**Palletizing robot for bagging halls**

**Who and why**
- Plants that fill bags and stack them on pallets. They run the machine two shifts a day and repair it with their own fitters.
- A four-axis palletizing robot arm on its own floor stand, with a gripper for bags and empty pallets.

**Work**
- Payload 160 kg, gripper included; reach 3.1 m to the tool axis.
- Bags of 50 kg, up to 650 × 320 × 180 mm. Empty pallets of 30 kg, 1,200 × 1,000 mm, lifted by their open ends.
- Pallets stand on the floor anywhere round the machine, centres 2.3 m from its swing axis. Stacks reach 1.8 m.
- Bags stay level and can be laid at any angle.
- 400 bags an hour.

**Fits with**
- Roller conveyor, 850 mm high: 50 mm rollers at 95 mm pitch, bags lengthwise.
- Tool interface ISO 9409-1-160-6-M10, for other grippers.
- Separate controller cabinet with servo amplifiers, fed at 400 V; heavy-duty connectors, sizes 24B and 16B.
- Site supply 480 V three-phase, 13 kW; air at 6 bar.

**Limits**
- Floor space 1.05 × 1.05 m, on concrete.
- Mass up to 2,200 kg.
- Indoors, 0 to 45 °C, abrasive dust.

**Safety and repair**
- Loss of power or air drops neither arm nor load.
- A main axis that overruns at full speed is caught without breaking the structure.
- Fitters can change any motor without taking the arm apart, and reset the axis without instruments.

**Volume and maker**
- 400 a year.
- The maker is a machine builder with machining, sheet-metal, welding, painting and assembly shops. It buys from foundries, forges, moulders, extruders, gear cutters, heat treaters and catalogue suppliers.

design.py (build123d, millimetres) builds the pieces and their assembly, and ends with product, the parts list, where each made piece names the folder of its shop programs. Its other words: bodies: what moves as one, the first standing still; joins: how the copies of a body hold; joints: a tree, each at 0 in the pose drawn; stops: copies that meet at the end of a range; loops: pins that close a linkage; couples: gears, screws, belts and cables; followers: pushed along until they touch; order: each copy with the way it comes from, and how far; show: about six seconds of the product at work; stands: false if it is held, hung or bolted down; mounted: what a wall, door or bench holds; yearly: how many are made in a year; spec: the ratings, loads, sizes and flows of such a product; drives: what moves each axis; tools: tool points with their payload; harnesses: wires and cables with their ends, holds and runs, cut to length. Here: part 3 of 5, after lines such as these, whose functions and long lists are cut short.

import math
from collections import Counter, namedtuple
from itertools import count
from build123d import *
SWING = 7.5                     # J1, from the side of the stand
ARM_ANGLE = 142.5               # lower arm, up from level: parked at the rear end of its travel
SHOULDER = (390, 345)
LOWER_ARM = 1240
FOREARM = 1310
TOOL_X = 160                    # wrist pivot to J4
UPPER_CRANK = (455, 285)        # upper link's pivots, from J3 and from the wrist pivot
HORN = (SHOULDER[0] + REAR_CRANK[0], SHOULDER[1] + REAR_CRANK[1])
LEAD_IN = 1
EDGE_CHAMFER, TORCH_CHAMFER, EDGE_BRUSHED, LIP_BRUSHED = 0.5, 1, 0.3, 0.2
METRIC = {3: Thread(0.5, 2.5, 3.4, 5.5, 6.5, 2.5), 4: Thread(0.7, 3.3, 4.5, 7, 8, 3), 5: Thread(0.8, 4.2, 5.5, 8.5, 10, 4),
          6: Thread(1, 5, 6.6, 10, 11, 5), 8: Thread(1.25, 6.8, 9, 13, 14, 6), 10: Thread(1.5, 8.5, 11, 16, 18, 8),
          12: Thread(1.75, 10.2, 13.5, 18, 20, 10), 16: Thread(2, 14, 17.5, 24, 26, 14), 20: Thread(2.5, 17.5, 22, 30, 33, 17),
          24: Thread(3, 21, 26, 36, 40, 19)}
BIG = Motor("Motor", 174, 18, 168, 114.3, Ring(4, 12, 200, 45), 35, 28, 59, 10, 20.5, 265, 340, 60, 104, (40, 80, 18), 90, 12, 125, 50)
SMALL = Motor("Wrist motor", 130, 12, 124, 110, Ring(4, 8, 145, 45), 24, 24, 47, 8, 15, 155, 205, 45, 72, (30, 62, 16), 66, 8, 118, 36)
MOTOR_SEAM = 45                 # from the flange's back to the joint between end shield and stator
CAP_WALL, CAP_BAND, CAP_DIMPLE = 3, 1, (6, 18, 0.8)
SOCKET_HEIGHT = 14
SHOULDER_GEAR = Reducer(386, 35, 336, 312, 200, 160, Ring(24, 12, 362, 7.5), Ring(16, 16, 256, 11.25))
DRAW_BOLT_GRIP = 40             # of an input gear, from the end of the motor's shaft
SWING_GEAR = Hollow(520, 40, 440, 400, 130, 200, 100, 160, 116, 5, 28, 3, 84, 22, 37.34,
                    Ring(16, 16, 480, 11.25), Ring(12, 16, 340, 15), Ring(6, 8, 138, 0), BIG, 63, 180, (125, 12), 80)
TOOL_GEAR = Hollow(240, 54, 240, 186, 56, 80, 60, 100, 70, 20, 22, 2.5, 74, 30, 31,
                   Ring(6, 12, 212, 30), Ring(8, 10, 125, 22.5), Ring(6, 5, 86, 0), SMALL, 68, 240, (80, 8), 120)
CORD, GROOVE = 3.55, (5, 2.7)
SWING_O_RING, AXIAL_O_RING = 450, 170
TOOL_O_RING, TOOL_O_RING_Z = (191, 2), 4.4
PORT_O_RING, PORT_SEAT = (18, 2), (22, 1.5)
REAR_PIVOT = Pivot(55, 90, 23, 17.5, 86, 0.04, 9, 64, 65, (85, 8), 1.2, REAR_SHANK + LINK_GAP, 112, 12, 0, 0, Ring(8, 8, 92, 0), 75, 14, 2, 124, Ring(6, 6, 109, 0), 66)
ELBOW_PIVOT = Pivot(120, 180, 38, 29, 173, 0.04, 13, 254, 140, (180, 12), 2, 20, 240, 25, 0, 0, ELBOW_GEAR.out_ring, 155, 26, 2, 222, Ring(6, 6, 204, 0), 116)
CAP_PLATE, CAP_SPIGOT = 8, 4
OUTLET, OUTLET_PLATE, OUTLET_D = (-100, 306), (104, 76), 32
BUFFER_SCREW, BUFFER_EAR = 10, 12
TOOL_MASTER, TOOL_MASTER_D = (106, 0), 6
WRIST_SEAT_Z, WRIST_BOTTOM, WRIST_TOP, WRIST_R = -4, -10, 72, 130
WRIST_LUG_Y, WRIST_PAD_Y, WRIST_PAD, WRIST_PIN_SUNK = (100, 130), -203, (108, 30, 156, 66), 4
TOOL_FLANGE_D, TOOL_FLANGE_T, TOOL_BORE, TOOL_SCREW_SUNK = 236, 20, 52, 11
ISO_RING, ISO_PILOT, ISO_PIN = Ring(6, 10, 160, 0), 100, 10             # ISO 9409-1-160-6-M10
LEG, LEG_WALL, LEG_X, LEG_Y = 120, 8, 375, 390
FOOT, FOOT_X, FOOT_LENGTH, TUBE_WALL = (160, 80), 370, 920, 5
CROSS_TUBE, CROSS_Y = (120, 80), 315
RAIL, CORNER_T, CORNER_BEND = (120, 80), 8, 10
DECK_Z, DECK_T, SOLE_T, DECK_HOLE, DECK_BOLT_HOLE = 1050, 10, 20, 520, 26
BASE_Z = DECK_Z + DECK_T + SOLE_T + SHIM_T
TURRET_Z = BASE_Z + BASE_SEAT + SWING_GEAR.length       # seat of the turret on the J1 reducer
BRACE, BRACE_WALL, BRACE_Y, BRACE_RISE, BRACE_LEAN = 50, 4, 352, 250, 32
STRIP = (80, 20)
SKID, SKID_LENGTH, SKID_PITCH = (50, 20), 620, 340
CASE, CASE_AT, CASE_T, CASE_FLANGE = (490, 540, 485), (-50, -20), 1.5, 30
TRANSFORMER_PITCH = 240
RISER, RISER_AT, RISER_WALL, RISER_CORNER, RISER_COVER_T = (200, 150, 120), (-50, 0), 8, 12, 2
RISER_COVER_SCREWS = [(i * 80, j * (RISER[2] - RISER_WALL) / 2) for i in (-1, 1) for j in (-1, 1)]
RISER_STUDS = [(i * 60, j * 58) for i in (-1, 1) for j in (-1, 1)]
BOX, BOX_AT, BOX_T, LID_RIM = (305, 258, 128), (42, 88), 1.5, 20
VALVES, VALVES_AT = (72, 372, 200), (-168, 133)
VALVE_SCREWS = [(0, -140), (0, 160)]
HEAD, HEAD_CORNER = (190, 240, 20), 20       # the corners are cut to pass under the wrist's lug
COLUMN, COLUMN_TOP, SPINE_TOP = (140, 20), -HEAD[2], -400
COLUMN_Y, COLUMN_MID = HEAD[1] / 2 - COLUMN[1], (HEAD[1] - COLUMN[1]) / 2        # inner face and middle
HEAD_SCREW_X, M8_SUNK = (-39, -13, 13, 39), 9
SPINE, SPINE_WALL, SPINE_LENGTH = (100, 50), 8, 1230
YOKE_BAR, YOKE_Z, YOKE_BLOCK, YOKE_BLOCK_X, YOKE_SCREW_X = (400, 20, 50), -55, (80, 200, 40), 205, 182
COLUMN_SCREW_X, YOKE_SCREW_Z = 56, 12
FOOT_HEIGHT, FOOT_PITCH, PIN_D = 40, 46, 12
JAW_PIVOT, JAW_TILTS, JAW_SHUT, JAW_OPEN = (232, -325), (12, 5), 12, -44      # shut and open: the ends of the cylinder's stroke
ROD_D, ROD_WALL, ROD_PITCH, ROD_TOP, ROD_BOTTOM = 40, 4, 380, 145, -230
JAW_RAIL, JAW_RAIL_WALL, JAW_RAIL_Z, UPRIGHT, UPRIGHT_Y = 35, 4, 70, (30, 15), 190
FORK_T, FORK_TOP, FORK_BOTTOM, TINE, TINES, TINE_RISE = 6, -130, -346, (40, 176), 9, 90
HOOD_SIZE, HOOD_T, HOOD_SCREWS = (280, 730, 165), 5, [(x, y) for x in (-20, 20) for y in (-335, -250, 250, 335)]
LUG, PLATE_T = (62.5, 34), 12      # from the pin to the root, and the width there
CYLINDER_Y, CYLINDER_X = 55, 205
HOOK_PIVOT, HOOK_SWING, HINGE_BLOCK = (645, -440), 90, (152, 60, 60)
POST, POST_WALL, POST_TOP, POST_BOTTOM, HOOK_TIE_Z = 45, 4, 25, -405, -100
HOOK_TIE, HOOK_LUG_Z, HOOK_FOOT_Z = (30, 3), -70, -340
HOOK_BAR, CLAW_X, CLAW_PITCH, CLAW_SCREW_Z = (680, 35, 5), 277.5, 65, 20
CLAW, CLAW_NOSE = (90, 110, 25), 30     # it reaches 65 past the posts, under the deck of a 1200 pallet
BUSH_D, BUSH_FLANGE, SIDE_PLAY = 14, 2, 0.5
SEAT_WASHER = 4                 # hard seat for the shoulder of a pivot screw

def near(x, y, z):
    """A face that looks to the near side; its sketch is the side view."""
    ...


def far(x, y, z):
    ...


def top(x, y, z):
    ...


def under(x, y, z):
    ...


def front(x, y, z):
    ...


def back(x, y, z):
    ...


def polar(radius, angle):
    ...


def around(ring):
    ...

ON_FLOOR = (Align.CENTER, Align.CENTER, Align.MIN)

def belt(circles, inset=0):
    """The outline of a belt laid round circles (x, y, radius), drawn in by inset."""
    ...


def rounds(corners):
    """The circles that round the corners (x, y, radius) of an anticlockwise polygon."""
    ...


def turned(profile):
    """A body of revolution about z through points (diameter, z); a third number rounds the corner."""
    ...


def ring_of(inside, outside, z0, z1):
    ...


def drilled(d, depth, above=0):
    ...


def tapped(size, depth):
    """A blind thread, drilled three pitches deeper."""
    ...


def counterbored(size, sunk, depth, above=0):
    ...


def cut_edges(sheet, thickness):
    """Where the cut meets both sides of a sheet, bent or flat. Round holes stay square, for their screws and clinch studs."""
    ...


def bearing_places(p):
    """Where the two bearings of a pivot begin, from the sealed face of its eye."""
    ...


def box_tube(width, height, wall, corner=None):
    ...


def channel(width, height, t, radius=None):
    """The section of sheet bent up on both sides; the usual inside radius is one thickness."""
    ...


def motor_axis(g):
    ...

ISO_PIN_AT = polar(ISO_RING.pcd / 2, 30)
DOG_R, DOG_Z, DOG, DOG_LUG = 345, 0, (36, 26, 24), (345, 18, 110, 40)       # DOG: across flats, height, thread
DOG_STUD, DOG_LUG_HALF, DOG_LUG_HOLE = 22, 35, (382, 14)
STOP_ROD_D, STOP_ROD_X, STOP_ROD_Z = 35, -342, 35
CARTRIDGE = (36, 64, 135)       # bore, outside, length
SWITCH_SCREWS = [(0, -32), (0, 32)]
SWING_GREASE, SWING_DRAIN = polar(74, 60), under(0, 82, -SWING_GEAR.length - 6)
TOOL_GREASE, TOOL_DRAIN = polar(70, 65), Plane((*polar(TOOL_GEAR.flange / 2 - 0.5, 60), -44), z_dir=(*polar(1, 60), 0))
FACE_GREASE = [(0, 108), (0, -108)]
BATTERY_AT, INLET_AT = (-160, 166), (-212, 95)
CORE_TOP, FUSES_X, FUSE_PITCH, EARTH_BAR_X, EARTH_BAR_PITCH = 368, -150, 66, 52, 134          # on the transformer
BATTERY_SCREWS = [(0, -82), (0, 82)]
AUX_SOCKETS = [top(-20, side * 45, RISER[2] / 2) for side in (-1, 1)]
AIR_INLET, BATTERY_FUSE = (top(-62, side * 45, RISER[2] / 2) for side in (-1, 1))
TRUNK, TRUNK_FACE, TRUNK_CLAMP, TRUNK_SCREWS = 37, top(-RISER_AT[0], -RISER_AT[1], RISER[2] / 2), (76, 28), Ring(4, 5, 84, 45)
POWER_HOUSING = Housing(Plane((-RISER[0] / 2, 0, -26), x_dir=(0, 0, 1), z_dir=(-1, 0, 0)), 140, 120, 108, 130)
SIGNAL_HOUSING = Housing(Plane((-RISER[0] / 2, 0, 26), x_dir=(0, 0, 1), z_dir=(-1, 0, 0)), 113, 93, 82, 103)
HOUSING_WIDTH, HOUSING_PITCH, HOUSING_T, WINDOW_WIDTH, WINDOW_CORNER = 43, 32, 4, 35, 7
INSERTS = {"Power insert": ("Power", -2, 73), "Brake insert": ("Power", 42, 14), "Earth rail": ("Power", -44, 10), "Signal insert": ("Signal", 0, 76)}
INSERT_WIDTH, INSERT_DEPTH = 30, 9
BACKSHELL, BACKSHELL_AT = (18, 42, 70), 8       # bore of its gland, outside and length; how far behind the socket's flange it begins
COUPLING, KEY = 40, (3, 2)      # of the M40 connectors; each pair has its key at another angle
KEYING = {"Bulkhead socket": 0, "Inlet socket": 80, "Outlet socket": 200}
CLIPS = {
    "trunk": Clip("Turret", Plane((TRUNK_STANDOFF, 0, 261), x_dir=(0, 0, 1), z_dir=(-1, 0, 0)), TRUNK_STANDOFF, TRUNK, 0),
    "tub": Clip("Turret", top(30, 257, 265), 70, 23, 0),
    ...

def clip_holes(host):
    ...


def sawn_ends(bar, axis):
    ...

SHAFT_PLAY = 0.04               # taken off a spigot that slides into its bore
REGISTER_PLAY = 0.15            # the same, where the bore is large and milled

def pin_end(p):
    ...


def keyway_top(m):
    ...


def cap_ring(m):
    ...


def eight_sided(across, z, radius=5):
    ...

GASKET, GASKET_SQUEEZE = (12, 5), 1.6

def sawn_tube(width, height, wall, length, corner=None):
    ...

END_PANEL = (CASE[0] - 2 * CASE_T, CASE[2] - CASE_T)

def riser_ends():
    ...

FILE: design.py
def housing_screws(h):
    return [(i * HOUSING_PITCH / 2, j * h.pitch / 2) for i in (-1, 1) for j in (-1, 1)]


def make_connector_box():
    """A length of hollow section, open to a hand from both sides."""
    with BuildPart() as box:
        extrude(Plane.XZ * box_tube(RISER[0], RISER[2], RISER_WALL, RISER_CORNER), RISER[1] / 2, both=True)
        for h in (POWER_HOUSING, SIGNAL_HOUSING):
            with BuildSketch(h.face):
                RectangleRounded(WINDOW_WIDTH, h.window, WINDOW_CORNER)
                with Locations(*housing_screws(h)):
                    Circle(2)
            extrude(amount=-RISER_WALL, mode=Mode.SUBTRACT)
        with Locations(TRUNK_FACE):
            drilled(TRUNK + 13, RISER_WALL)
            with around(TRUNK_SCREWS):
                drilled(TRUNK_SCREWS.size, RISER_WALL)
        with Locations(*AUX_SOCKETS, BATTERY_FUSE, AIR_INLET):
            drilled(16, RISER_WALL)
        with Locations(under(0, 0, -RISER[2] / 2)), Locations(*RISER_STUDS):
            drilled(METRIC[6].clear, RISER_WALL)
        with Locations(*riser_ends()), Locations(*RISER_COVER_SCREWS):
            tapped(4, 11)
    return box.part


def make_connector_panel():
    with BuildPart() as panel:
        with BuildSketch():
            RectangleRounded(RISER[0], RISER[2], RISER_CORNER)
            with Locations(*RISER_COVER_SCREWS):
                Circle(METRIC[4].clear / 2, mode=Mode.SUBTRACT)
        extrude(amount=RISER_COVER_T)
    return panel.part


# ================================================================== gripper
def make_head_plate():
    """Screwed to the welded frame, so that no weld warps the seat of the tool flange."""
    with BuildPart() as plate:
        with Locations(under(0, 0, 0)):
            Box(*HEAD, align=ON_FLOOR)
        chamfer(plate.edges().filter_by(Axis.Z), HEAD_CORNER)
        Cylinder((ISO_PILOT - REGISTER_PLAY) / 2, 5, align=ON_FLOOR)
        Hole(TOOL_BORE / 2)
        with around(ISO_RING):
            Hole(METRIC[ISO_RING.size].clear / 2)
        with Locations(ISO_PIN_AT):
            add(turned([(0, 0), (ISO_PIN + 0.1, 0), (ISO_PIN + 0.1, -11), (0, -14)]), mode=Mode.SUBTRACT)      # blind: the dowel is shut in
        with Locations(*((x, side * COLUMN_MID) for x in HEAD_SCREW_X for side in (-1, 1))):
            counterbored(8, M8_SUNK, HEAD[2])
    return plate.part


YOKE_SCREWS = [(i * COLUMN_SCREW_X, YOKE_Z + j * YOKE_SCREW_Z) for i in (-1, 1) for j in (-1, 1)]


def make_column_plate():
    with BuildPart() as plate:
        with Locations((0, COLUMN_MID, SPINE_TOP)):
            Box(*COLUMN, COLUMN_TOP - SPINE_TOP, align=ON_FLOOR)
        with Locations(*(far(x, HEAD[1] / 2, z) for x, z in YOKE_SCREWS)):
            counterbored(8, M8_SUNK, COLUMN[1])
        with Locations(*(top(x, COLUMN_MID, COLUMN_TOP) for x in HEAD_SCREW_X)):
            tapped(8, 21)
        clip_holes("Column plate")
    return plate.part


def make_yoke_bar():
    with BuildPart() as bar:
        Box(*YOKE_BAR)
        chamfer(sawn_ends(bar.part, Axis.X), EDGE_BRUSHED)
        with Locations(*(near(x, 0, z - YOKE_Z) for x, z in YOKE_SCREWS)):
            Hole(4)
        with Locations(top(0, 0, YOKE_BAR[2] / 2)), GridLocations(2 * YOKE_SCREW_X, 0, 2, 1):
            counterbored(8, M8_SUNK, YOKE_BAR[2])
    return bar.part


YOKE_Y = COLUMN_Y - YOKE_BAR[1] / 2


def make_yoke_block():
    with BuildPart() as block:
        Box(*YOKE_BLOCK, align=ON_FLOOR)
        with Locations(top(YOKE_SCREW_X - YOKE_BLOCK_X, 0, YOKE_BLOCK[2])), GridLocations(0, 2 * YOKE_Y, 1, 2):
            tapped(8, 18)
        with Locations(under(CYLINDER_X - YOKE_BLOCK_X, CYLINDER_Y, 0)), GridLocations(FOOT_PITCH, 0, 2, 1):
            tapped(6, 15)
    return block.part

def make_spine():
    with BuildPart() as spine:
        extrude(Plane.XZ * box_tube(*SPINE, SPINE_WALL), SPINE_LENGTH / 2, both=True)
        chamfer(sawn_ends(spine.part, Axis.Y), EDGE_BRUSHED)
        with Locations(under(0, 0, -SPINE[1] / 2)), Locations(*HOOD_SCREWS):
            drilled(6, SPINE_WALL)
    return spine.part


def make_bag_hood(broken=True):
    """Covers the bag, keeps it from the cylinders, and stops it at both ends"""
    width, length, height = HOOD_SIZE
    with BuildPart() as hood:
        extrude(Plane.YZ * channel(length, height, HOOD_T, 2 * HOOD_T), width / 2, both=True)
        fillet(hood.edges().filter_by(Axis.Y).group_by(Axis.Z)[-1], 20)
        with Locations(*HOOD_SCREWS):
            Hole(METRIC[6].clear / 2)
        if broken:
            chamfer(cut_edges(hood.part, HOOD_T), EDGE_BRUSHED)
    return hood.part


def make_cross_arm(broken=True):
    x, z = JAW_PIVOT[0], JAW_PIVOT[1] - SPINE_TOP
    with BuildPart() as arm:
        extrude(Face(belt([(-90, 20, 20), (90, 20, 20), (x, z, 18), (-x, z, 18)])), PLATE_T)
        with Locations((-x, z), (x, z)):
            Hole(5)
        with Locations((POST_X, HOOK_FOOT_Z - SPINE_TOP)), GridLocations(0, FOOT_PITCH, 1, 2):
            Hole(3)
        if broken:
            chamfer(cut_edges(arm.part, PLATE_T), EDGE_BRUSHED)
    return arm.part


def make_hinge_block():
    with BuildPart() as block:
        Box(*HINGE_BLOCK)
        with Locations(front(HINGE_BLOCK[0] / 2, 0, 0), back(-HINGE_BLOCK[0] / 2, 0, 0)):
            tapped(10, 20)
    return block.part


def make_jaw_rod():
    with BuildPart() as rod:
        add(ring_of(ROD_D - 2 * ROD_WALL, ROD_D, ROD_BOTTOM, ROD_TOP))
    return rod.part


JAW_RAIL_LENGTH = ROD_PITCH - 24


def make_jaw_rail():
    """Coped to the rods at both ends."""
    with BuildPart() as rail:
        extrude(Plane.XZ * box_tube(JAW_RAIL, JAW_RAIL, JAW_RAIL_WALL), JAW_RAIL_LENGTH / 2, both=True)
        with GridLocations(0, ROD_PITCH, 1, 2):
            Hole(ROD_D / 2 + 0.05)
    return rail.part


def make_jaw_upright():
    with BuildPart() as upright:
        Box(*UPRIGHT, 2 * JAW_RAIL_Z - JAW_RAIL)
        with Locations(Plane.XZ):
            Hole(BUSH_D / 2)
    return upright.part


def make_jaw_fork(broken=True):
    """The side sheet of a jaw. Its tines lie level when it is shut, and are free far up its side, to pass between a conveyor's rollers."""
    x, length, r, pitch = ROD_D / 2 + FORK_T, 2 * ROD_PITCH + TINE[0], 2 * FORK_T, 2 * ROD_PITCH / (TINES - 1)
    heel = Vector(x, FORK_BOTTOM)
    tip, inner = heel - Vector(polar(TINE[1], JAW_SHUT)), heel + Vector(-FORK_T, FORK_T * math.tan(math.radians(45 - JAW_SHUT / 2)))
    edge = tip + Vector(polar(FORK_T, 90 + JAW_SHUT))
    section = [(x, FORK_TOP, 0), (x - FORK_T, FORK_TOP, 0), (inner.X, inner.Y, r), (edge.X, edge.Y, 0), (tip.X, tip.Y, 0), (heel.X, heel.Y, r + FORK_T)]
    with BuildPart() as fork:
        extrude(Plane.XZ * Face(belt(rounds(section))), length / 2, both=True)
        with BuildSketch(front(x, 0, FORK_BOTTOM)):
            with GridLocations(pitch, 0, TINES - 1, 1):
                RectangleRounded(pitch - TINE[0], 2 * TINE_RISE, 12)
        extrude(amount=-TINE[1] - FORK_T, mode=Mode.SUBTRACT)
        if broken:
            chamfer(cut_edges(fork.part, FORK_T), EDGE_BRUSHED)
    return fork.part


def make_cylinder_lug():
    reach, root = LUG
    with BuildPart() as lug:
        extrude(Face(belt([(reach, -root / 2, 0), (reach, root / 2, 0), (0, 0, 14)])), PLATE_T)
        Hole(PIN_D / 2)
    return lug.part


def make_hook_post():
    with BuildPart() as post:
        extrude(top(0, 0, POST_BOTTOM) * box_tube(POST, POST, POST_WALL), POST_TOP - POST_BOTTOM)
        chamfer(sawn_ends(post.part, Axis.Z), EDGE_BRUSHED)
        with Locations(Plane.YZ):
            Hole(BUSH_D / 2)
        with Locations(front(0, 0, HOOK_TIE_Z)):        # vents the tie while it is welded; a screw then shuts it
            Hole(4)
    return post.part


POST_X = HINGE_BLOCK[0] / 2 + SEAT_WASHER + SIDE_PLAY + BUSH_FLANGE + POST / 2


def make_hook_tie():
    return sawn_tube(HOOK_TIE[0], *HOOK_TIE, 2 * POST_X - POST)


def make_hook_bar():
    """An angle that carries two claws on its toe."""
    length, leg, wall = HOOK_BAR
    with BuildPart() as bar:
        with BuildSketch(Plane.YZ):
            Polygon((0, 0), (leg, 0), (leg, wall), (wall, wall), (wall, leg), (0, leg), align=None)
        extrude(amount=length / 2, both=True)
        chamfer(sawn_ends(bar.part, Axis.X), EDGE_BRUSHED)
        with Locations(near(0, 0, CLAW_SCREW_Z)), GridLocations(2 * CLAW_X, 0, 2, 1), GridLocations(CLAW_PITCH, 0, 2, 1):
            Hole(METRIC[10].clear / 2)
    return bar.part


def make_hook_claw():
    width, length, height = CLAW
    with BuildPart() as claw:
        Box(width, 2 * length, height, align=(Align.CENTER, Align.MIN, Align.CENTER))
        split(bisect_by=Plane((0, length, 0), z_dir=(0, *polar(1, CLAW_NOSE))), keep=Keep.BOTTOM)
        with Locations(near(0, 0, CLAW_SCREW_Z - HOOK_BAR[2] - height / 2)), GridLocations(CLAW_PITCH, 0, 2, 1):
            tapped(10, 24)
    return claw.part


# ================================================================== bought units
def thread(d, start, end, male=False, pitch=None):
    return {"male": male, "d": d, "pitch": pitch or METRIC[d].pitch, "from": list(start), "to": list(end)}


def ring_threads(ring, z0, z1):
    spots = [polar(ring.pcd / 2, ring.start + k * 360 / ring.count) for k in range(ring.count)]
    return [thread(ring.size, (*spot, z0), (*spot, z1)) for spot in spots]


def stud(d, length, pitch=None, start=0):
    return [thread(d, (0, 0, start), (0, 0, start - length), True, pitch)]


def power_socket(m):
    return far(0, m.body / 2 + SOCKET_HEIGHT, m.stator - 30)


def coder_socket(m):
    return back(-m.body / 2 - SOCKET_HEIGHT, 0, m.brake + 12)


def motor_bearings(m):
    return 6, m.stator


def make_motor_stator(m):
    bore, outer, width = m.bearing
    with BuildPart() as stator:
        with BuildSketch():
            RectangleRounded(m.flange, m.flange, 14)
            with around(m.ring):
                Circle(METRIC[m.ring.size].clear / 2, mode=Mode.SUBTRACT)
        extrude(amount=m.plate)
        extrude(Face(eight_sided(m.body, m.plate)), m.stator - m.plate)
        add(turned([(0, 0), (0, -5), (m.pilot - 2, -5), (m.pilot - SHAFT_PLAY, -4), (m.pilot - SHAFT_PLAY, 0)]))
        with BuildSketch(power_socket(m)):
            RectangleRounded(m.socket, m.socket, 5)
        extrude(amount=-SOCKET_HEIGHT)
        extrude(Face(eight_sided(m.body + 2, m.plate + MOTOR_SEAM), [eight_sided(m.body - 2, m.plate + MOTOR_SEAM, 4)]), 1, both=True, mode=Mode.SUBTRACT)
        add(turned([(0, -5), (bore + 1, -5), (bore + 1, 6), (outer, 6), (outer, 6 + width), (m.rotor + 2, 6 + width), (m.rotor + 2, m.stator), (0, m.stator)]), mode=Mode.SUBTRACT)
    return stator.part


def make_motor_rotor(m):
    bore = m.bearing[0]
    with BuildPart() as rotor:
        add(turned([(0, -m.reach), (m.shaft - 2, -m.reach), (m.shaft, 1 - m.reach), (m.shaft, -m.collar), (bore, -m.collar), (bore, 40),
                    (m.rotor, 40), (m.rotor, m.stator - 15), (bore, m.stator - 15), (bore, m.brake + 8), (0, m.brake + 8)]))
        with Locations((0, 0, 2 - m.reach)):
            Box(m.key_top, m.key, m.reach - m.collar - 4, align=(Align.MIN, Align.CENTER, Align.MIN))
        with Locations(under(0, 0, -m.reach)):
            drilled(m.end_screw, 28)
    return rotor.part


def make_motor_brake(m):
    bore, outer, width = m.bearing
    with BuildPart() as brake:
        extrude(Face(eight_sided(m.body, m.stator)), m.brake - m.stator)
        with Locations(under(0, 0, m.stator)):
            drilled(bore + 1, m.brake - m.stator)
            drilled(outer, width)
        with Locations(top(0, 0, m.brake)), around(cap_ring(m)):
            drilled(4, 14)
    return brake.part


def make_encoder(m):
    with BuildPart() as coder:
        add(ring_of(0, m.coder, m.brake, m.brake + m.cap - 15))
        with BuildSketch(coder_socket(m)):
            Circle(10)
        extrude(amount=-m.body / 2)
        with Locations(under(0, 0, m.brake)):
            drilled(m.bearing[0] + 1, 9)
    return coder.part


def make_inner_ring(bore, outer, width):
    return ring_of(bore, (bore + outer) / 2 - 0.06, 0, width)


def make_outer_ring(bore, outer, width):
    return ring_of((bore + outer) / 2, outer, 0, width)


def across_bearing(p, share):
    """The diameter at this share of the way from a taper bearing's bore to its outside."""
    return p.bore + share * (p.outer - p.bore)


def raceway(p):
    """Diameters at the small and the large end of a cup's raceway."""
    return across_bearing(p, 0.6), p.cage - 1


def make_bearing_cone(p):
    """With its rollers and cage."""
    (small, large), rib, cage = (d - 0.04 for d in raceway(p)), across_bearing(p, 0.52), (p.cup + p.width) / 2
    return turned([(p.bore, 0), (small, 0), (large, p.cup), (large, cage), (rib, cage), (rib, p.width), (p.bore + 2 * p.fillet, p.width), (p.bore, p.width - p.fillet)])


def make_bearing_spacer(p, outer):
    first, second = bearing_places(p)
    inside, outside = (across_bearing(p, 0.75), p.outer - 0.3) if outer else (p.bore + 0.2, across_bearing(p, 0.2))
    return ring_of(inside, outside, 0, second - first - p.width)


def make_bearing_cup(p):
    small, large = raceway(p)
    return turned([(small, 0), (p.outer, 0), (p.outer, p.cup), (large, p.cup)])


def make_o_ring(bore, cord):
    return Solid.make_torus((bore + cord) / 2, cord / 2)


def make_lip_seal(shaft, outer, width):
    """As fitted; as sold, its jacket is 0.3 larger and its lip is sprung in."""
    return turned([(shaft, 0), (outer, 0), (outer, width), (outer - 5, width), (outer - 5, 2.5), (shaft + 4, 2.5), (shaft + 4, width - 2), (shaft, width - 2)])


def make_locknut(p):
    with BuildPart() as nut:
        add(turned([(p.bore, 0), (p.collar + 2, 0), (p.nut, 3), (p.nut, p.nut_height), (p.bore, p.nut_height)]))
        with PolarLocations(p.nut / 2, 4):
            Box(6, 7, 2 * p.nut_height, mode=Mode.SUBTRACT)
    return nut.part


def make_reducer_case(r, spigot):
    with BuildPart() as case:
        add(turned([(60, 0), (r.flange - REGISTER_PLAY, 0), (r.flange - REGISTER_PLAY, r.plate), (r.barrel - REGISTER_PLAY, r.plate), (r.barrel - REGISTER_PLAY, r.length - 25),
                    (r.carrier + 0.1, r.length - 25), (r.carrier + 0.1, 8), (60, 8)]))
        add(ring_of(0, r.carrier + 8.1, r.length - 55.1, r.length - 34.9), mode=Mode.SUBTRACT)      # main bearings
        if spigot:
            add(ring_of(120, r.pilot - REGISTER_PLAY, -spigot, 0))
        with around(r.case_ring):
            Hole(METRIC[r.case_ring.size].clear / 2)
        with Locations(*FACE_GREASE):
            Hole(8, 8)
    return case.part


def make_reducer_carrier(r):
    with BuildPart() as carrier:
        add(turned([(56.1, 8.1), (r.carrier, 8.1), (r.carrier, r.length), (r.pilot - REGISTER_PLAY, r.length), (r.pilot - REGISTER_PLAY, r.length + 8),
                    (0, r.length + 8), (0, r.length - 19), (56.1, r.length - 19)]))
        add(ring_of(r.carrier - 2, r.carrier + 8, r.length - 55, r.length - 35))
        with Locations(top(0, 0, r.length)), around(r.out_ring):
            drilled(r.out_ring.size, 34)
    return carrier.part


def make_input_gear(r, wall):
    """Keyed on the motor's shaft, and drawn against its collar by a bolt; the motor's flange lies one wall before the reducer."""
    mouth, floor, end = BIG.collar - wall, BIG.reach - wall + 2, r.length - 20
    with BuildPart() as gear:
        add(turned([(BIG.shaft, mouth + 0.5), (BIG.shaft + 1, mouth), (56, mouth), (56, end - LEAD_IN), (56 - 2 * LEAD_IN, end), (0, end), (0, floor), (BIG.shaft, floor)]))
        with Locations(top(0, 0, end)):
            counterbored(BIG.end_screw, end - (BIG.reach - wall + DRAW_BOLT_GRIP), end - floor)
        with Locations((0, 0, mouth)):
            Box(keyway_top(BIG), BIG.key, floor - mouth, align=(Align.MIN, Align.CENTER, Align.MIN), mode=Mode.SUBTRACT)
    return gear.part


def case_screw_seat(g):
    """A case without a flange has its screws sunk."""
    return g.plate - 13 * (g.flange == g.barrel)


def drain_port(face, depth):
    with Locations(face):
        drilled(17, 0, above=2)
        drilled(10, 10)
        drilled(METRIC[10].drill, depth)


def drain_thread(face):
    return thread(10, face.origin, face.offset(-10).origin)


def make_hollow_case(g, spigot):
    with BuildPart() as case:
        add(ring_of(g.carrier + 0.1, g.flange, -g.plate, 0))
        add(ring_of(g.carrier + 0.1, g.barrel, 8 - g.length, 0))
        add(ring_of(g.carrier + 0.1, spigot - REGISTER_PLAY, 0, 8 if g is TOOL_GEAR else 5))
        if g is TOOL_GEAR:
            add(ring_of(TOOL_O_RING[0], spigot, TOOL_O_RING_Z - 1.4, TOOL_O_RING_Z + 1.4), mode=Mode.SUBTRACT)
            drain_port(TOOL_DRAIN, 30)
            with Locations(under(*TOOL_MASTER, -g.plate)):
                drilled(TOOL_MASTER_D, 12)
        add(ring_of(0, g.carrier + 8.1, 13.9 - g.length, 34.1 - g.length), mode=Mode.SUBTRACT)      # main bearings
        add(ring_of(g.sleeve - 5.9, g.carrier + 2, g.gear_z - 21.9, g.gear_z - 19.1))      # carries the input sleeve
        with Locations(under(0, 0, -case_screw_seat(g))), around(g.case_ring):
            counterbored(g.case_ring.size, 0, g.plate, above=13)
    return case.part


def make_hollow_carrier(g):
    with BuildPart() as carrier:
        add(turned([(g.tube - 10, -g.length - 6), (g.pilot - REGISTER_PLAY, -g.length - 6), (g.pilot - REGISTER_PLAY, -g.length), (g.carrier, -g.length), (g.carrier, g.gear_z - 22),
                    (g.sleeve + 0.1, g.gear_z - 22), (g.sleeve + 0.1, -g.length / 2), (g.tube, -g.length / 2), (g.tube, -g.length), (g.tube - 10, -g.length)]))
        add(ring_of(g.carrier - 2, g.carrier + 8, 14 - g.length, 34 - g.length))
        with Locations(under(0, 0, -g.length)), around(g.out_ring):
            drilled(g.out_ring.size, 2 * g.out_ring.size + 2)
        if g is SWING_GEAR:
            drain_port(SWING_DRAIN, g.length)
    return carrier.part


def make_input_sleeve(g):
    with BuildPart() as sleeve:
        add(turned([(g.tube + 3, 0.1 - g.length / 2), (g.sleeve, 0.1 - g.length / 2), (g.sleeve, g.gear_z), (g.gear_bore - SHAFT_PLAY, g.gear_z),
                    (g.gear_bore - SHAFT_PLAY, g.gear_z + 12), (g.tube + 3, g.gear_z + 12)]))
        add(ring_of(g.sleeve - 6, g.sleeve + 2, g.gear_z - 22, g.gear_z - 19), mode=Mode.SUBTRACT)
        with Locations(top(0, 0, g.gear_z)), around(g.gear_ring):
            drilled(g.gear_ring.size, 20)
    return sleeve.part


def hexagon(across, z0, z1, mode=Mode.ADD):
    extrude(Face(Wire.make_polygon([(*polar(across / math.sqrt(3), 60 * k), z0) for k in range(6)])), z1 - z0, dir=(0, 0, 1), mode=mode)


def shank(size, length):
    return [(size, 0), (size, 0.6 - length), (size - 1.2, -length), (0, -length)]


def make_cap_screw(size, length):
    t = METRIC[size]
    with BuildPart() as screw:
        add(turned([(0, size), (0.9 * t.head, size), (t.head, 0.9 * size), (t.head, 0), *shank(size, length)]))
        hexagon(t.key, 0.45 * size, size, Mode.SUBTRACT)
    return screw.part


def make_button_screw(size, length):
    head, height = 1.75 * size, 0.55 * size
    with BuildPart() as screw:
        add(turned([(0, height), (0.5 * head, height), (0.9 * head, 0.4 * height), (head, 0.15 * height), (head, 0), *shank(size, length)]))
        hexagon(round(0.65 * size), 0.2 * size, height, Mode.SUBTRACT)
    return screw.part


def make_anchor_bolt():
    with BuildPart() as bolt:
        add(turned([(0, 0), *shank(20, 65)]))
        hexagon(30, 0, 12.5)
    return bolt.part


def make_sheet_screw():
    with BuildPart() as screw:
        add(turned([(0, 3.5), (5.2, 3.5), (8, 2), (8, 0), (4.2, 0), (4.2, -6.1), (0.8, -9.5), (0, -9.5)]))
        with Locations((0, 0, 3.5)), PolarLocations(0, 2, 0, 180):
            Box(4, 1, 4, mode=Mode.SUBTRACT)
    return screw.part


def make_shoulder_screw(length, d=PIN_D):
    """ISO 7379; the origin is where the shoulder seats."""
    head, height, key, size, thread_length = {12: (18, 9, 6, 10, 16), 20: (30, 14, 10, 16, 22)}[d]
    with BuildPart() as screw:
        add(turned([(0, length + height), (head, length + height), (head, length), (d - 0.05, length), (d - 0.05, 0), *shank(size, thread_length)]))
        hexagon(key, length + 4, length + height, Mode.SUBTRACT)
    return screw.part


def make_dowel(d, length):
    return turned([(0, 0), (0.8 * d, 0), (d, 0.1 * d), (d, length - 0.1 * d), (0.8 * d, length), (0, length)])


def make_diamond_pin():
    with BuildPart() as pin:
        add(turned([(0, 0), (10, 0), (12.02, 1), (12.02, 19), (11.95, 19), (11.95, 35), (10, 36), (0, 36)]))
        with BuildSketch(top(0, 0, 19)):
            Circle(8)
            Polygon((4, 0), (0, 9), (-4, 0), (0, -9), mode=Mode.SUBTRACT)
        extrude(amount=17, mode=Mode.SUBTRACT)
    return pin.part


def make_bush():
    return turned([(PIN_D, -4), (BUSH_D + 0.04, -4), (BUSH_D + 0.04, 0), (20, 0), (20, BUSH_FLANGE), (PIN_D, BUSH_FLANGE)])


def make_grease_fitting(nipple):
    with BuildPart() as fitting:
        add(turned([(0, 0), *shank(10, 8)]))
        hexagon(13, 0, 6)
        if nipple:
            add(turned([(0, 6), (7, 6), (4.5, 11), (6.5, 13), (4, 16), (0, 16)]))
    return fitting.part


def make_blanking_plug():
    with BuildPart() as plug:
        add(turned([(0, 0), *shank(10, 10)]))
        hexagon(19, 0, 8)
    return plug.part


def make_tube_bush(g):
    """Rounds the mouth of a cable tube."""
    bore = g.tube - 10
    return turned([(bore - 4, -20), (bore - 1, -20), (bore + 0.1, -18), (bore + 0.1, 0), (bore + 12, 0), (bore + 12, 8, 2), (bore - 4, 8, 5.5)])


def make_tube_plug():
    bore = ROD_D - 2 * ROD_WALL + 0.05
    return turned([(0, 4), (ROD_D - 3, 4), (ROD_D, 2.5), (ROD_D, 0), (bore, 0), (bore, -11), (bore - 2, -12), (bore - 5, -12), (bore - 5, 1), (0, 1)])


def make_buffer(b):
    """Screwed down by the ears of its plate, or from behind into it."""
    eared = b.pitch > b.length
    with BuildPart() as buffer:
        Box(b.pitch + 2 * BUFFER_EAR if eared else b.length, b.width, b.plate, align=ON_FLOOR)
        with BuildSketch():
            RectangleRounded(b.length - 2, b.width - 2, 8)
        extrude(amount=b.height)
        fillet(buffer.faces().sort_by(Axis.Z)[-1].edges(), 5)
        with Locations(under(0, 0, 0)), GridLocations(b.pitch, 0, 2, 1):
            drilled(METRIC[BUFFER_SCREW].clear if eared else BUFFER_SCREW, b.plate + 2)
    return buffer.part


def make_crush_cartridge():
    """Wound aluminium honeycomb between two discs; the hub of the rear disc is a push fit on the rod."""
    (bore, outside, length), grip = CARTRIDGE, STOP_ROD_D - 0.1
    return turned([(grip, 0), (outside, 0), (outside, length), (bore, length), (bore, 12), (grip, 12)])


def make_switch_dog():
    with BuildPart() as dog:
        add(turned([(0, 0), *shank(DOG[2], DOG_STUD)]))
        hexagon(DOG[0], 0, DOG[1])
    return dog.part


def make_zone_switch():
    with BuildPart() as switch:
        Box(40, 80, 6, align=ON_FLOOR)
        Box(40, 50, 62, align=ON_FLOOR)
        with Locations(*SWITCH_SCREWS):
            Hole(METRIC[5].clear / 2)
    return switch.part


def make_cable_clip(bundle, height):
    with BuildPart() as clip:
        add(turned([(0, 0), *shank(8, 12)]))
        hexagon(19 if height > 60 else 13, 0, height - bundle / 2 - 2)
        with Locations(front(0, 0, height)):
            add(ring_of(bundle, bundle + 12, -12, 12))
    return clip.part


def make_gland(bore):
    with BuildPart() as gland:
        add(turned([(bore, -8), (16, -8), (16, 5.5), (21, 5.5), (21, 19), (15, 25), (bore, 25)]))
        hexagon(19, 0, 3.5)
        if bore:
            Hole(bore / 2)
    return gland.part


def make_lid_gasket():
    with BuildPart() as gasket:
        Box(*BOX[:2], GASKET[1], align=ON_FLOOR)
        Box(BOX[0] - 2 * GASKET[0], BOX[1] - 2 * GASKET[0], GASKET[1], align=ON_FLOOR, mode=Mode.SUBTRACT)
    return gasket.part


def make_thin_nut(d, across, height):
    with BuildPart() as nut:
        hexagon(across, 0, height)
        Hole(d / 2)
    return nut.part


def make_nylon_nut():
    with BuildPart() as nut:
        add(make_thin_nut(6, 10, 5.2))
        add(turned([(6, 5.2), (9.4, 5.2), (8, 7), (6, 7)]))
    return nut.part


def connector_key(socket, play=0):
    return Rot(0, 0, KEYING[socket]) * Solid.make_box(KEY[1] + 1 + play, KEY[0] + 2 * play, 10 + play, top(COUPLING / 2 - KEY[1] - play, -KEY[0] / 2 - play, 6 - play))


def make_bulkhead_socket(name):
    with BuildPart() as socket:
        add(turned([(0, -14), (OUTLET_D, -14), (OUTLET_D, 0), (46, 0), (46, 4), (COUPLING, 4), (COUPLING, 16), (0, 16)]))
        add(connector_key(name, 0.2), mode=Mode.SUBTRACT)
    return socket.part


PLUG_OUT, PLUG_RISE = 48, 50


def make_angle_plug(socket):
    with BuildPart() as plug:
        add(turned([(COUPLING, 4), (48, 4), (48, 26), (42, 28), (42, PLUG_OUT + 14), (32, PLUG_OUT + 21), (0, PLUG_OUT + 21), (0, 16), (COUPLING, 16)]))
        add(connector_key(socket))
        with Locations(far(0, 0, PLUG_OUT)):
            Cylinder(18, PLUG_RISE, align=ON_FLOOR)
    return plug.part


def make_backshell():
    """Covers the contacts behind the turret's socket, clamps the screens and takes the pull of the cables, which its gland's seal closes round."""
    bore, outside, length = BACKSHELL
    with BuildPart() as shell:
        add(turned([(OUTLET_D, 0), (outside, 0), (outside, length - 24), (OUTLET_D, length - 18), (OUTLET_D, length, 3), (bore, length), (bore, length - 1),
                    (0, length - 1), (0, length - 22), (bore, length - 22), (OUTLET_D, length - 28)]))
        hexagon(34, length - 16, length - 6)
    return shell.part


def make_base_socket(h):
    with BuildPart() as socket:
        Box(HOUSING_WIDTH, h.flange, HOUSING_T, align=ON_FLOOR)
        Box(HOUSING_WIDTH, h.body, 28, align=ON_FLOOR)
        with Locations(*housing_screws(h)):
            Hole(METRIC[4].clear / 2)
        with Locations((0, 0, 16)):
            Box(HOUSING_WIDTH - 9, h.body - 10, 12, align=ON_FLOOR, mode=Mode.SUBTRACT)
    return socket.part


def make_socket_insert(name):
    with BuildPart() as insert:
        with Locations(under(0, 0, 0)):
            Box(INSERT_WIDTH, INSERTS[name][2], INSERT_DEPTH, align=ON_FLOOR)
    return insert.part


def make_trunk_clamp():
    side, length = TRUNK_CLAMP
    with BuildPart() as clamp:
        with BuildSketch():
            RectangleRounded(side, side, 8)
        extrude(amount=5)
        Cylinder(TRUNK / 2 + 8, length, align=ON_FLOOR)
        Hole(TRUNK / 2)
        with around(TRUNK_SCREWS):
            Hole(METRIC[TRUNK_SCREWS.size].clear / 2)
    return clamp.part


def make_air_inlet():
    with BuildPart() as inlet:
        add(turned([(0, -12), (16, -12), (16, 0), (17, 0), (17, 20), (0, 20)]))
        hexagon(19, 0, 6)
        Hole(0.35 * SUPPLY_HOSE)
    return inlet.part


def make_panel_socket():
    with BuildPart() as socket:
        add(turned([(0, -10), (16, -10), (16, 0), (12, 0), (12, 14), (0, 14)]))
        hexagon(19, 0, 4)
    return socket.part


def make_battery_case():
    with BuildPart() as case:
        with BuildSketch():
            RectangleRounded(80, 148, 6)
        extrude(amount=42)
        Box(24, 180, 3, align=ON_FLOOR)
        with Locations(*BATTERY_SCREWS):
            Hole(2.4)
    return case.part


CORE_SCREWS = [(x + i * pitch / 2, 0, CORE_TOP) for x, pitch in ((FUSES_X, FUSE_PITCH), (EARTH_BAR_X, EARTH_BAR_PITCH)) for i in (-1, 1)]
FUSE_BLOCK, EARTH_BAR = (53, 78, 60), (120, 12, 16)


def make_terminal_block(size, pitch):
    with BuildPart() as block:
        Box(*size, align=ON_FLOOR)
        Box(pitch + 12, 12, 4, align=ON_FLOOR)
        with GridLocations(pitch, 0, 2, 1):
            Hole(METRIC[5].clear / 2)
    return block.part


def make_battery_fuse():
    with BuildPart() as holder:
        add(turned([(0, -28), (12, -28), (12, -10), (16, -10), (16, 0), (14, 0), (14, 14), (0, 14)]))
        hexagon(19, 0, 4)
    return holder.part


def make_transformer():
    """Three coils on a laminated core"""
    with BuildPart() as transformer:
        with GridLocations(SKID_PITCH, 0, 2, 1):
            Box(50, TRANSFORMER_PITCH + 40, 8, align=ON_FLOOR)
        with GridLocations(SKID_PITCH, TRANSFORMER_PITCH, 2, 2):
            Hole(6)
        with Locations((0, 0, 8)):
            Box(400, 100, CORE_TOP - 8, align=ON_FLOOR)
        with Locations(*CORE_SCREWS):
            drilled(5, 12)
        with BuildSketch(top(0, 0, 85)):
            with GridLocations(145, 0, 3, 1):
                RectangleRounded(135, 180, 35)
        extrude(amount=205)
    return transformer.part


VALVE_PORTS = [front(VALVES[0] / 2, y, z) for z in (20, 42, 64, 86) for y in (153, 175)]      # two for each cylinder's valve
LOCK_PORT, SUPPLY_PORT = front(VALVES[0] / 2, 164, 118), near(0, -VALVES[1] / 2, 40)
VALVE_SOCKET = back(-VALVES[0] / 2, 164, 150)
MODULE_SCREWS = [(y, z) for y in (-110, -40, 100) for z in (85, 115, 145, 175)] + [(164, 155), (164, 180)]
SPARE_SOCKETS = (-70, 45)


def make_valve_terminal():
    width, length, height = VALVES
    with BuildPart() as valves:
        Box(width - 6, length, height - 4, align=ON_FLOOR)
        with Locations((0, -length / 2 + 22), (0, 14), (0, length / 2 - 22)):
            Box(width, 44, height, align=ON_FLOOR)
        with Locations((0, -75), (0, 89)), GridLocations(0, 50, 1, 2):
            Box(width - 2, 48, height - 12, align=ON_FLOOR)
        with Locations(*(front(width / 2 - 1, y, z) for y, z in MODULE_SCREWS)):
            add(ring_of(4, 9, 0, 4))
        with Locations(*(back(3 - width / 2, y, height - 22) for y in SPARE_SOCKETS)):
            add(turned([(0, 0), (30, 0), (30, 7), (18, 7), (18, 20), (0, 20)]))
        with Locations(far(0, length / 2, height - 26)):        # silencer
            add(turned([(0, 0), (40, 0), (40, 20, 5), (0, 20)]))
        with Locations(*VALVE_SCREWS):
            Hole(3, 16)
        with Locations(*VALVE_PORTS, LOCK_PORT, SUPPLY_PORT):
            drilled(10, 9)
    return valves.part


CLEVIS, CLEVIS_GAP = 26, 12.4


def ram_ports(ram):
    """Rear, front, and the port whose air releases the rod lock."""
    return [front(ram.outside / 2 - 1.5, 0, z) for z in (42, ram.length - ram.lock - 16, ram.length - 18)]


def ram_nose(ram):
    return ram.length - ram.lock - 30


def make_cylinder_barrel(ram):
    nose = ram_nose(ram)
    with BuildPart() as barrel:
        extrude(Plane.XZ * Face(belt([(0, 0, 13), (13, 24, 0), (-13, 24, 0)])), PLATE_T / 2, both=True)
        with Locations(Plane.XZ):
            Hole(PIN_D / 2)
        add(turned([(0, 22), (ram.outside - 6, 22), (ram.outside, 25), (ram.outside, ram.length - 3), (ram.outside - 6, ram.length), (ram.rod + 0.1, ram.length),
                    (ram.rod + 0.1, nose), (ram.bore, nose), (ram.bore, nose - ram.stroke - 20), (0, nose - ram.stroke - 20)]))
        with Locations(*ram_ports(ram)):
            drilled(17, 0, above=2)
            drilled(10, 9)
    return barrel.part


FITTING_TOP, BRANCH_TOP, HOSE, SUPPLY_HOSE = 17, 36, 6, 8
FITTING_MOUTH, THROTTLE_MOUTH = top(0, 0, FITTING_TOP), front(24, 0, FITTING_TOP)
BRANCH_MOUTHS = [top(i * 6.5, j * 6.5, BRANCH_TOP) for i in (-1, 1) for j in (-1, 1)]


def make_air_fitting(hose):
    with BuildPart() as fitting:
        add(turned([(0, FITTING_TOP), (hose + 6, FITTING_TOP), (hose + 6, 0), *shank(10, 7)]))
        hexagon(hose + 7, 0, 8)
        Hole(0.3 * hose)
    return fitting.part


def make_throttle():
    """A banjo elbow whose needle meters the air that leaves the cylinder."""
    with BuildPart() as throttle:
        add(turned([(0, 34), (9, 34), (9, 28), (5, 28), (5, 25), (15, 25), (15, 6), (12, 6), (12, 0), *shank(10, 7)]))
        hexagon(14, 0, 6)
        with Locations(THROTTLE_MOUTH):
            add(ring_of(0, HOSE + 6, -THROTTLE_MOUTH.origin.X, 0))
            drilled(0.6 * HOSE, THROTTLE_MOUTH.origin.X)
        drilled(5, 7, above=FITTING_TOP + 3)
    return throttle.part


def make_branch_fitting():
    with BuildPart() as branch:
        add(turned([(0, 10), (12, 10), (12, 0), *shank(10, 7)]))
        hexagon(14, 0, 8)
        with BuildSketch(top(0, 0, 10)):
            RectangleRounded(26, 26, 6.5)
        extrude(amount=BRANCH_TOP - 10)
        add(turned([(0, -7), (6, -7), (6, 13), (22, 13), (22, 17), (0, 17)]), mode=Mode.SUBTRACT)
        with Locations(*BRANCH_MOUTHS):
            drilled(0.6 * HOSE, 20)
    return branch.part


def make_cylinder_rod(ram):
    piston = ram_nose(ram) - ram.stroke - ram.shortest
    with BuildPart() as rod:
        extrude(Plane.XZ * Face(belt([(0, 0, 13), (-13, -42, 0), (13, -42, 0)])), CLEVIS / 2, both=True)
        Box(30, CLEVIS_GAP, 50, mode=Mode.SUBTRACT)
        with Locations(Plane.XZ):
            Hole(PIN_D / 2)
        add(turned([(0, -42), (ram.rod, -42), (ram.rod, piston), (ram.bore - 0.1, piston), (ram.bore - 0.1, piston - 20), (0, piston - 20)]))
    return rod.part


def make_cylinder_switch(ram):
    with BuildPart() as switch:
        with Locations((ram.outside / 2 + 3, 0, 0)):
            Box(10, 10, 26)
        Cylinder(ram.outside / 2 + 1, 9)
        Hole(ram.outside / 2)
    return switch.part


def make_clevis_foot():
    with BuildPart() as foot:
        extrude(Plane.XZ * Face(belt([(0, FOOT_HEIGHT, 13), (-15, 0, 0), (15, 0, 0)])), CLEVIS / 2, both=True)
        with Locations((0, 0, FOOT_HEIGHT)):
            Box(40, CLEVIS_GAP, 44, mode=Mode.SUBTRACT)
        with Locations(near(0, 0, FOOT_HEIGHT)):
            Hole(PIN_D / 2)
        Box(FOOT_PITCH + 16, CLEVIS, 8, align=ON_FLOOR)
        with GridLocations(FOOT_PITCH, 0, 2, 1):
            Hole(METRIC[6].clear / 2)
    return foot.part


def make_clevis_pin():
    d, a, b = PIN_D - 0.05, -CLEVIS / 2, CLEVIS / 2 + 0.3
    return turned([(0, a - 3), (18, a - 3), (18, a), (d, a), (d, b), (9, b), (9, b + 1.15), (d, b + 1.15), (d, b + 3), (d - 2, b + 4), (0, b + 4)])


def make_e_clip():
    with BuildPart() as clip:
        add(ring_of(9, 18.5, 0, 1.1))
        Box(10, 7.6, 3, align=(Align.MIN, Align.CENTER, Align.CENTER), mode=Mode.SUBTRACT)
    return clip.part


# ================================================================== where everything goes, in the order of assembly
ARM = Rot(0, 0, SWING)
TURRET = ARM * Pos(0, 0, TURRET_Z)
AT_SHOULDER = TURRET * Pos(SHOULDER[0], 0, SHOULDER[1])
LOWER = AT_SHOULDER * Rot(0, -ARM_ANGLE, 0)
ELBOW = LOWER * Pos(LOWER_ARM, 0, 0) * Rot(0, ARM_ANGLE, 0)
WRIST = ELBOW * Pos(FOREARM, 0, 0)
REAR_LINK = TURRET * Pos(HORN[0], 0, HORN[1]) * Rot(0, -ARM_ANGLE, 0)
UPPER_LINK = ELBOW * Pos(UPPER_CRANK[0], 0, UPPER_CRANK[1])
TOOL_DRIVE = WRIST * Pos(TOOL_X, 0, WRIST_SEAT_Z)
TOOL = TOOL_DRIVE * Pos(0, 0, -TOOL_GEAR.length - TOOL_FLANGE_T)
BASE = Pos(0, 0, BASE_Z)
SKID_TOP = CROSS_TUBE[1] + SKID[1]
HOOD = Pos(*CASE_AT, SKID_TOP + CASE[2])
HOSTS = {"Turret": ("turret", TURRET), "Lower arm": ("lower arm", LOWER), "Elbow cheek": ("lower arm", LOWER), "Forearm": ("forearm", ELBOW),
         "Rear link": ("rear link", REAR_LINK), "Elbow plate": ("elbow plate", ELBOW), "Wrist housing": ("wrist", WRIST), "Column plate": ("gripper", TOOL),
         "Wrist plate": ("wrist", WRIST * near(0, WRIST_PAD_Y, 0).location)}
FLIP = Rot(180, 0, 0)
UP, DOWN = [0, 0, 1], [0, 0, -1]

PLACES, BODIES, CAP_SCREWS = {}, {"stand": []}, set()
JOINS, JOINTS, LOOPS, COUPLES, DRIVES, FOLLOWERS, STOPS = [], [], [], [], [], [], []


def at(frame, *faces):
    """The place of a face of a piece that stands at frame."""
    for face in faces:
        frame = frame * (face.location if isinstance(face, Plane) else face)
    return frame


def point(frame, *xyz):
    return [round(v, 3) for v in (frame * Pos(*(xyz or (0, 0, 0)))).position]


def way(frame, *xyz):
    return [round(v, 6) for v in (frame * Pos(*(xyz or (0, 0, 1)))).position - frame.position]


NEAR_SIDE, FAR_SIDE = way(ARM, 0, -1, 0), way(ARM, 0, 1, 0)


def fit(piece, body, *places):
    """Adds copies of a piece to a body, and gives their names."""
    known = PLACES.setdefault(piece, [])
    names = [f"{piece}-{len(known) + k + 1}" for k in range(len(places))]
    known.extend(places)
    BODIES.setdefault(body, []).extend(names)
    return names


def put(names, come=None, travel=100, then=None):
    """A step of the order; then is a second straight move, further out."""
    if then:
        return {"put": names, "path": [[round(v * travel, 4) for v in come], then]}
    return {"put": names, "from": come, "travel": travel} if come else {"put": names}


def group(name, steps, come, travel, then=None):
    return [{"group": name, "steps": steps}, put(["@" + name], come, travel, then)]


def join(how, names, *others):
    JOINS.extend([a, b, how] for a in names for b in others)


def circle_of(face, ring):
    return [face * Pos(*polar(ring.pcd / 2, ring.start + k * 360 / ring.count)) for k in range(ring.count)]


def screw_name(size, length):
    """Cap screws are of class 12.9."""
    return f"Cap screw M{size}x{length}" + (", thread lock" if size >= 5 else ", nylon patch")


def screws(size, length, body, places, deep=5, then=None):
    CAP_SCREWS.add((size, length))
    return put(fit(screw_name(size, length), body, *places), way(places[0]), length + deep, then)


def screwed_in(piece, body, places, travel=20):
    """Steps for small parts that go in along their own axes: one step for each direction."""
    ways = {}
    for name, place in zip(fit(piece, body, *places), places):
        ways.setdefault(tuple(round(v, 4) + 0.0 for v in way(place)), []).append(name)
    return [put(names, list(come), travel) for come, names in ways.items()]


def hinge(name, on, moves, frame, axis, **more):
    JOINTS.append({"name": name, "type": "hinge", "on": on, "moves": moves, "at": point(frame), "axis": axis, **more})


HOLDS = {}


def clips(host, frame=None, only=None):
    """The clips of a piece; with a frame, one of them on its second copy."""
    body, steps = HOSTS[host][0], []
    for name, clip in CLIPS.items():
        if clip.host == host and only in (None, name):
            place = at(frame or HOSTS[host][1], clip.face)
            steps += screwed_in(clip_name(clip), body, [place])
            HOLDS[f"second {name}" if frame else name] = {"by": steps[-1]["put"][0], "at": point(place, 0, 0, clip.height), "along": way(place, 1, 0, 0)}
    return steps


def clip_name(clip):
    return f"Cable clip {clip.bundle}x{clip.height}"


def o_rings(bore, body, *faces, cord=CORD, deep=GROOVE[1]):
    return put(fit(f"O-ring {bore}x{cord}", body, *(face * Pos(0, 0, -deep / 2) for face in faces)), way(faces[0]), 12)


def grease(body, face):
    return screwed_in("Grease nipple", body, [face * Pos(*FACE_GREASE[0])]) + screwed_in("Drain plug", body, [face * Pos(*FACE_GREASE[1])])

def pivot(kind, p, face, pin_body, eye_body, eye, screw_length, turn=0):
    """A pivot at the sealed face of its eye. Gives the steps that fit the pin, that fit bearings and seal in the eye, and that close it."""
    out, inward, (first, second) = way(face), way(face * FLIP), bearing_places(p)
    pin = fit("Elbow shaft" if p is ELBOW_PIVOT else f"{kind} pin", pin_body, face * Rot(0, 0, turn))
    flange, between, lid = face * Rot(0, 0, turn) * Pos(0, 0, -p.gap), face * Pos(0, 0, first + p.width), face * Pos(0, 0, p.length)
    if p is REAR_PIVOT:     # pushed through its seat into the bearings
        seat, step = flange * Pos(0, 0, -p.plate) * FLIP, put(pin, inward, p.gap + pin_end(p) + 5)
    else:
        seat, step = flange * Pos(0, 0, -p.ring.size if p.spigot else 0), put(pin, out, 200 if p is ELBOW_PIVOT else 60)
    bearings = []
    for place, come in ((between * FLIP, inward if p is ELBOW_PIVOT else out), (face * Pos(0, 0, second), out)):
        cone, cup = fit(f"{kind} bearing cone", pin_body, place), fit(f"{kind} bearing cup", eye_body, place)
        join("press", cup, eye)
        bearings.append(put(cone + cup, come))
    spacers = fit(f"{kind} cone spacer", pin_body, between) + ([] if p is ELBOW_PIVOT else fit(f"{kind} cup spacer", eye_body, between))
    seal = fit(f"{kind} lip seal", eye_body, face)
    join("press", seal, eye)
    return [step, screws(p.ring.size, screw_length, pin_body, circle_of(seat, p.ring))], [bearings[0], put(spacers, out, p.length), bearings[1], put(seal, inward, 30)], [
        put(fit(f"{kind} locknut", pin_body, face * Pos(0, 0, second + p.width)), out, 40), put(fit(f"{kind} cap", eye_body, lid), out, 40),
        screws(p.cap_ring.size, 20, eye_body, circle_of(lid * Pos(0, 0, CAP_PLATE), p.cap_ring))]


MOTORS = {}


def motor(axis, m, face, body, turn=0):
    """A servo motor on its flange. Gives the steps that build it up, with its cap."""
    size, spin = m.name, f"{axis} rotor"
    rings = [face * Pos(0, 0, z) for z in motor_bearings(m)]
    stator, coder = fit(f"{size} stator", body, face), fit(f"{size} encoder", body, face)
    rotor = fit(f"{size} rotor", spin, face * Rot(0, 0, turn))
    unit = stator + rotor + coder + fit(f"{size} brake", body, face) + fit(f"{size} bearing inner ring", spin, *rings) + fit(f"{size} bearing outer ring", body, *rings)
    hinge(spin, body, spin, face, way(face))
    MOTORS[axis] = {"m": m, "face": face, "stator": stator[0], "rotor": rotor[0], "encoder": coder[0]}
    cap = face * Pos(0, 0, m.brake)
    return [put(unit), put(fit("Wrist encoder cap" if m is SMALL else "Encoder cap", body, cap), way(face), 70),
            screws(4, 12, body, circle_of(cap * Pos(0, 0, CAP_WALL), cap_ring(m)))]


def drive(axis, rated, peak, speed):
    DRIVES.append({"joint": axis, "by": [MOTORS[axis]["stator"], MOTORS[axis]["rotor"]], "rated": rated, "peak": peak, "speed": speed, "brake": True})


def axial_drive(axis, m, r, face, wall, turn, fixed, moving, ratio):
    """A reducer with the motor on its axis. Gives the reducer's parts, the steps that seal its seat, and those that fit the motor with the input gear."""
    name, flange = axis.capitalize(), face * Pos(0, 0, -wall) * FLIP * Rot(0, 0, turn)
    case, gear = fit(f"{name} reducer case", fixed, face), fit(f"{name} reducer input gear", f"{axis} rotor", face)
    steps = group(f"{axis} motor", [*motor(axis, m, flange, fixed, -turn), put(gear, FAR_SIDE, 40),
                                    screws(m.end_screw, 60, f"{axis} rotor", [face * Pos(0, 0, m.reach - wall + DRAW_BOLT_GRIP)], 120)], NEAR_SIDE, 350)
    carrier = fit(f"{name} reducer carrier", moving, face * Rot(0, 0, -ARM_ANGLE if r is SHOULDER_GEAR else 0))
    COUPLES.append({"follows": f"{axis} rotor", "drive": axis, "ratio": ratio, "between": gear + carrier, "unit": True})
    seals = [o_rings(AXIAL_O_RING, fixed, face), o_rings(PORT_O_RING[0], fixed, *(face * Pos(*spot) for spot in FACE_GREASE), cord=PORT_O_RING[1], deep=PORT_SEAT[1])]
    return case + carrier, seals, [*grease(fixed, flange * Rot(0, 0, -turn)), o_rings(m.o_ring, fixed, flange), *steps,
                                   screws(12, 35, fixed, circle_of(flange * Pos(0, 0, m.plate), m.ring))]


def hollow_drive(axis, g, seat, housing, case_body, carrier_body, carrier_turn=0):
    """A hollow reducer under its seat. Gives the steps that fit it, and those that fit its motor."""
    name, m, big = axis.capitalize(), g.motor, g is SWING_GEAR
    carrier, sleeve = fit(f"{name} reducer carrier", carrier_body, seat * Rot(0, 0, carrier_turn)), fit(f"{name} reducer input sleeve", f"{axis} gear", seat)
    tube, wheel = fit(f"{name} cable tube", carrier_body, seat), seat * Pos(0, 0, g.gear_z) * Rot(0, 0, g.motor_angle)
    gear = fit(f"{name} centre gear", f"{axis} gear", wheel)
    join("press", tube, *carrier)
    hinge(f"{axis} gear", case_body, f"{axis} gear", seat, UP)
    in_face = [o_rings(SWING_O_RING, case_body, seat * FLIP)] if big else []
    on_spigot = [] if big else [o_rings(TOOL_O_RING[0], case_body, seat * Pos(0, 0, TOOL_O_RING_Z), cord=TOOL_O_RING[1], deep=0)]
    drain = screwed_in("Drain plug", *((carrier_body, [at(seat, Rot(0, 0, carrier_turn), SWING_DRAIN)]) if big else (case_body, [at(seat, TOOL_DRAIN)])))
    reducer = in_face + group(f"{axis} reducer", [
        put(fit(f"{name} reducer case", case_body, seat) + carrier + sleeve), *on_spigot, *drain, put(tube, UP, 220), put(gear, UP, 140),
        screws(g.gear_ring.size, 35 if big else 25, f"{axis} gear", circle_of(wheel * Pos(0, 0, g.gear_width - g.gear_ring.size - 1), g.gear_ring))], DOWN, 260)
    seal = fit(f"{name} tube seal", case_body, seat * Pos(0, 0, g.motor_z) * FLIP)
    join("press", seal, housing)
    reducer += [screws(g.case_ring.size, 60, case_body, circle_of(seat * Pos(0, 0, -case_screw_seat(g)) * FLIP, g.case_ring)), put(seal, UP, 80)]
    mouths = [(seat * Pos(0, 0, g.tube_top), tube), (seat * Pos(0, 0, -g.length - 6) * FLIP, carrier + tube)]
    for mouth, host in mouths[:1 + big]:        # wherever the bundle bends out of the bore
        reducer += screwed_in(f"{name} tube bush", carrier_body, [mouth], 30)
        join("press", reducer[-1]["put"], *host)
    sockets = 0 if big else 90      # the motor is turned to where its plugs can be pulled
    flange, mesh = seat * Pos(*motor_axis(g), g.motor_z) * Rot(0, 0, sockets), g.motor_angle + 180 - sockets + 180 / g.pinion
    steps, end = motor(axis, m, flange, case_body, mesh), flange * Pos(0, 0, -m.reach - 1)
    small = fit(f"{name} pinion", f"{axis} rotor", end * Rot(0, 0, mesh))
    steps += [put(small, DOWN, 50), put(fit(f"{name} pinion washer", f"{axis} rotor", end * FLIP), DOWN, 20)]
    steps += screwed_in(f"{name} pinion screw, thread lock", f"{axis} rotor", [end * FLIP * Pos(0, 0, 8 if big else 3)], 35)
    COUPLES.append({"follows": f"{axis} gear", "drive": axis, "ratio": g.ratio if big else -g.ratio, "between": sleeve + carrier, "unit": True})
    COUPLES.append({"follows": f"{axis} rotor", "drive": f"{axis} gear", "ratio": -g.teeth / g.pinion, "between": small + gear})
    return reducer, [
        *screwed_in("Grease nipple", case_body, [seat * Pos(*(SWING_GREASE if big else TOOL_GREASE), g.motor_z)]), o_rings(m.o_ring, case_body, flange), *group(f"{axis} motor", steps, UP, 450),
        screws(m.ring.size, 30 if big else 25, case_body, circle_of(flange * Pos(0, 0, m.plate), m.ring), m.brake + m.cap)]


def stand():
    """All MIG fillet welds."""
    sides, corners = (-1, 1), [(1, 1), (-1, 1), (-1, -1), (1, -1)]
    feet = fit("Foot", "stand", *(near(i * FOOT_X, 0, FOOT[1] / 2).location for i in sides))
    tubes = fit("Cross tube", "stand", *(front(0, j * CROSS_Y, CROSS_TUBE[1] / 2).location for j in sides))
    strips = fit("Floor strip", "stand", *(front(0, j * (FOOT_LENGTH - STRIP[0]) / 2, STRIP[1] / 2).location for j in sides))
    skids = fit("Skid", "stand", *(Pos(CASE_AT[0] + i * SKID_PITCH / 2, 0, CROSS_TUBE[1]) for i in sides))
    legs = fit("Leg", "stand", *(Pos(i * LEG_X, j * LEG_Y, (DECK_Z + FOOT[1]) / 2) * Rot(0, 0, 90 - 90 * i) for i, j in corners))
    side_rails = fit("Side rail", "stand", *(front(0, j * (LEG_Y + CORNER_T), DECK_Z - RAIL[1] / 2).location for j in sides))
    end_rails = fit("End rail", "stand", *(near(i * (LEG_X + CORNER_T), 0, DECK_Z - RAIL[1] / 2).location for i in sides))
    plates = fit("Corner plate", "stand", *(Pos(i * LEG_X, j * LEG_Y, DECK_Z - RAIL[1]) * Rot(0, 0, 90 * k) for k, (i, j) in enumerate(corners)))
    toe = LEG_X - LEG / 2 - BRACE_RISE * math.tan(math.radians(BRACE_LEAN))
    braces = fit("Brace", "stand", *(Pos(i * toe, BRACE_Y, CROSS_TUBE[1]) * Rot(0, 0, 90 - 90 * i) * Rot(0, BRACE_LEAN, 0) for i in (1, -1)))
    deck, sole = fit("Deck", "stand", Pos(0, 0, DECK_Z)), fit("Sole plate", "stand", Pos(0, 0, DECK_Z + DECK_T))
    steps = [put(feet[:1]), put(tubes, UP), put(feet[1:], UP), put(strips, UP), put(skids, UP)]
    for j in sides:
        caps = fit("Foot cap", "stand", *(Pos(i * FOOT_X, 0, 0) * Rot(0, 0, 90 + 90 * j) * near(0, -FOOT_LENGTH / 2, FOOT[1] / 2).location for i in sides))
        steps.append(put(caps, [0, j, 0]))
        for cap, foot in zip(caps, feet):
            join("weld", [cap], foot)
    join("weld", tubes + strips, *feet)
    join("weld", skids, *tubes)
    for leg, plate, (i, j) in zip(legs, plates, corners):
        join("weld", [leg], feet[i > 0], side_rails[j > 0], end_rails[i > 0], plate)
    for brace, leg in zip(braces, legs):
        join("weld", [brace], leg, tubes[1])
    join("weld", deck, *side_rails, *end_rails, *sole)
    return steps + [put(names, UP) for names in (legs, braces, side_rails, end_rails, plates, deck, sole)]


def inlet(k):
    return Pos(*CASE_AT, SKID_TOP + END_PANEL[1] / 2) * Rot(0, 0, 180 * k) * near(INLET_AT[0], -CASE[1] / 2, INLET_AT[1]).location * Rot(0, 0, 180)


def bulkhead(socket, body, face, wall):
    return screwed_in(socket, body, [face]) + screwed_in("Socket nut M32", body, [face * Pos(0, 0, -wall) * FLIP])


CASE_FLOOR = Pos(*CASE_AT, SKID_TOP)
CORE_FOOT = CASE_FLOOR * Pos(0, 0, CASE_T)
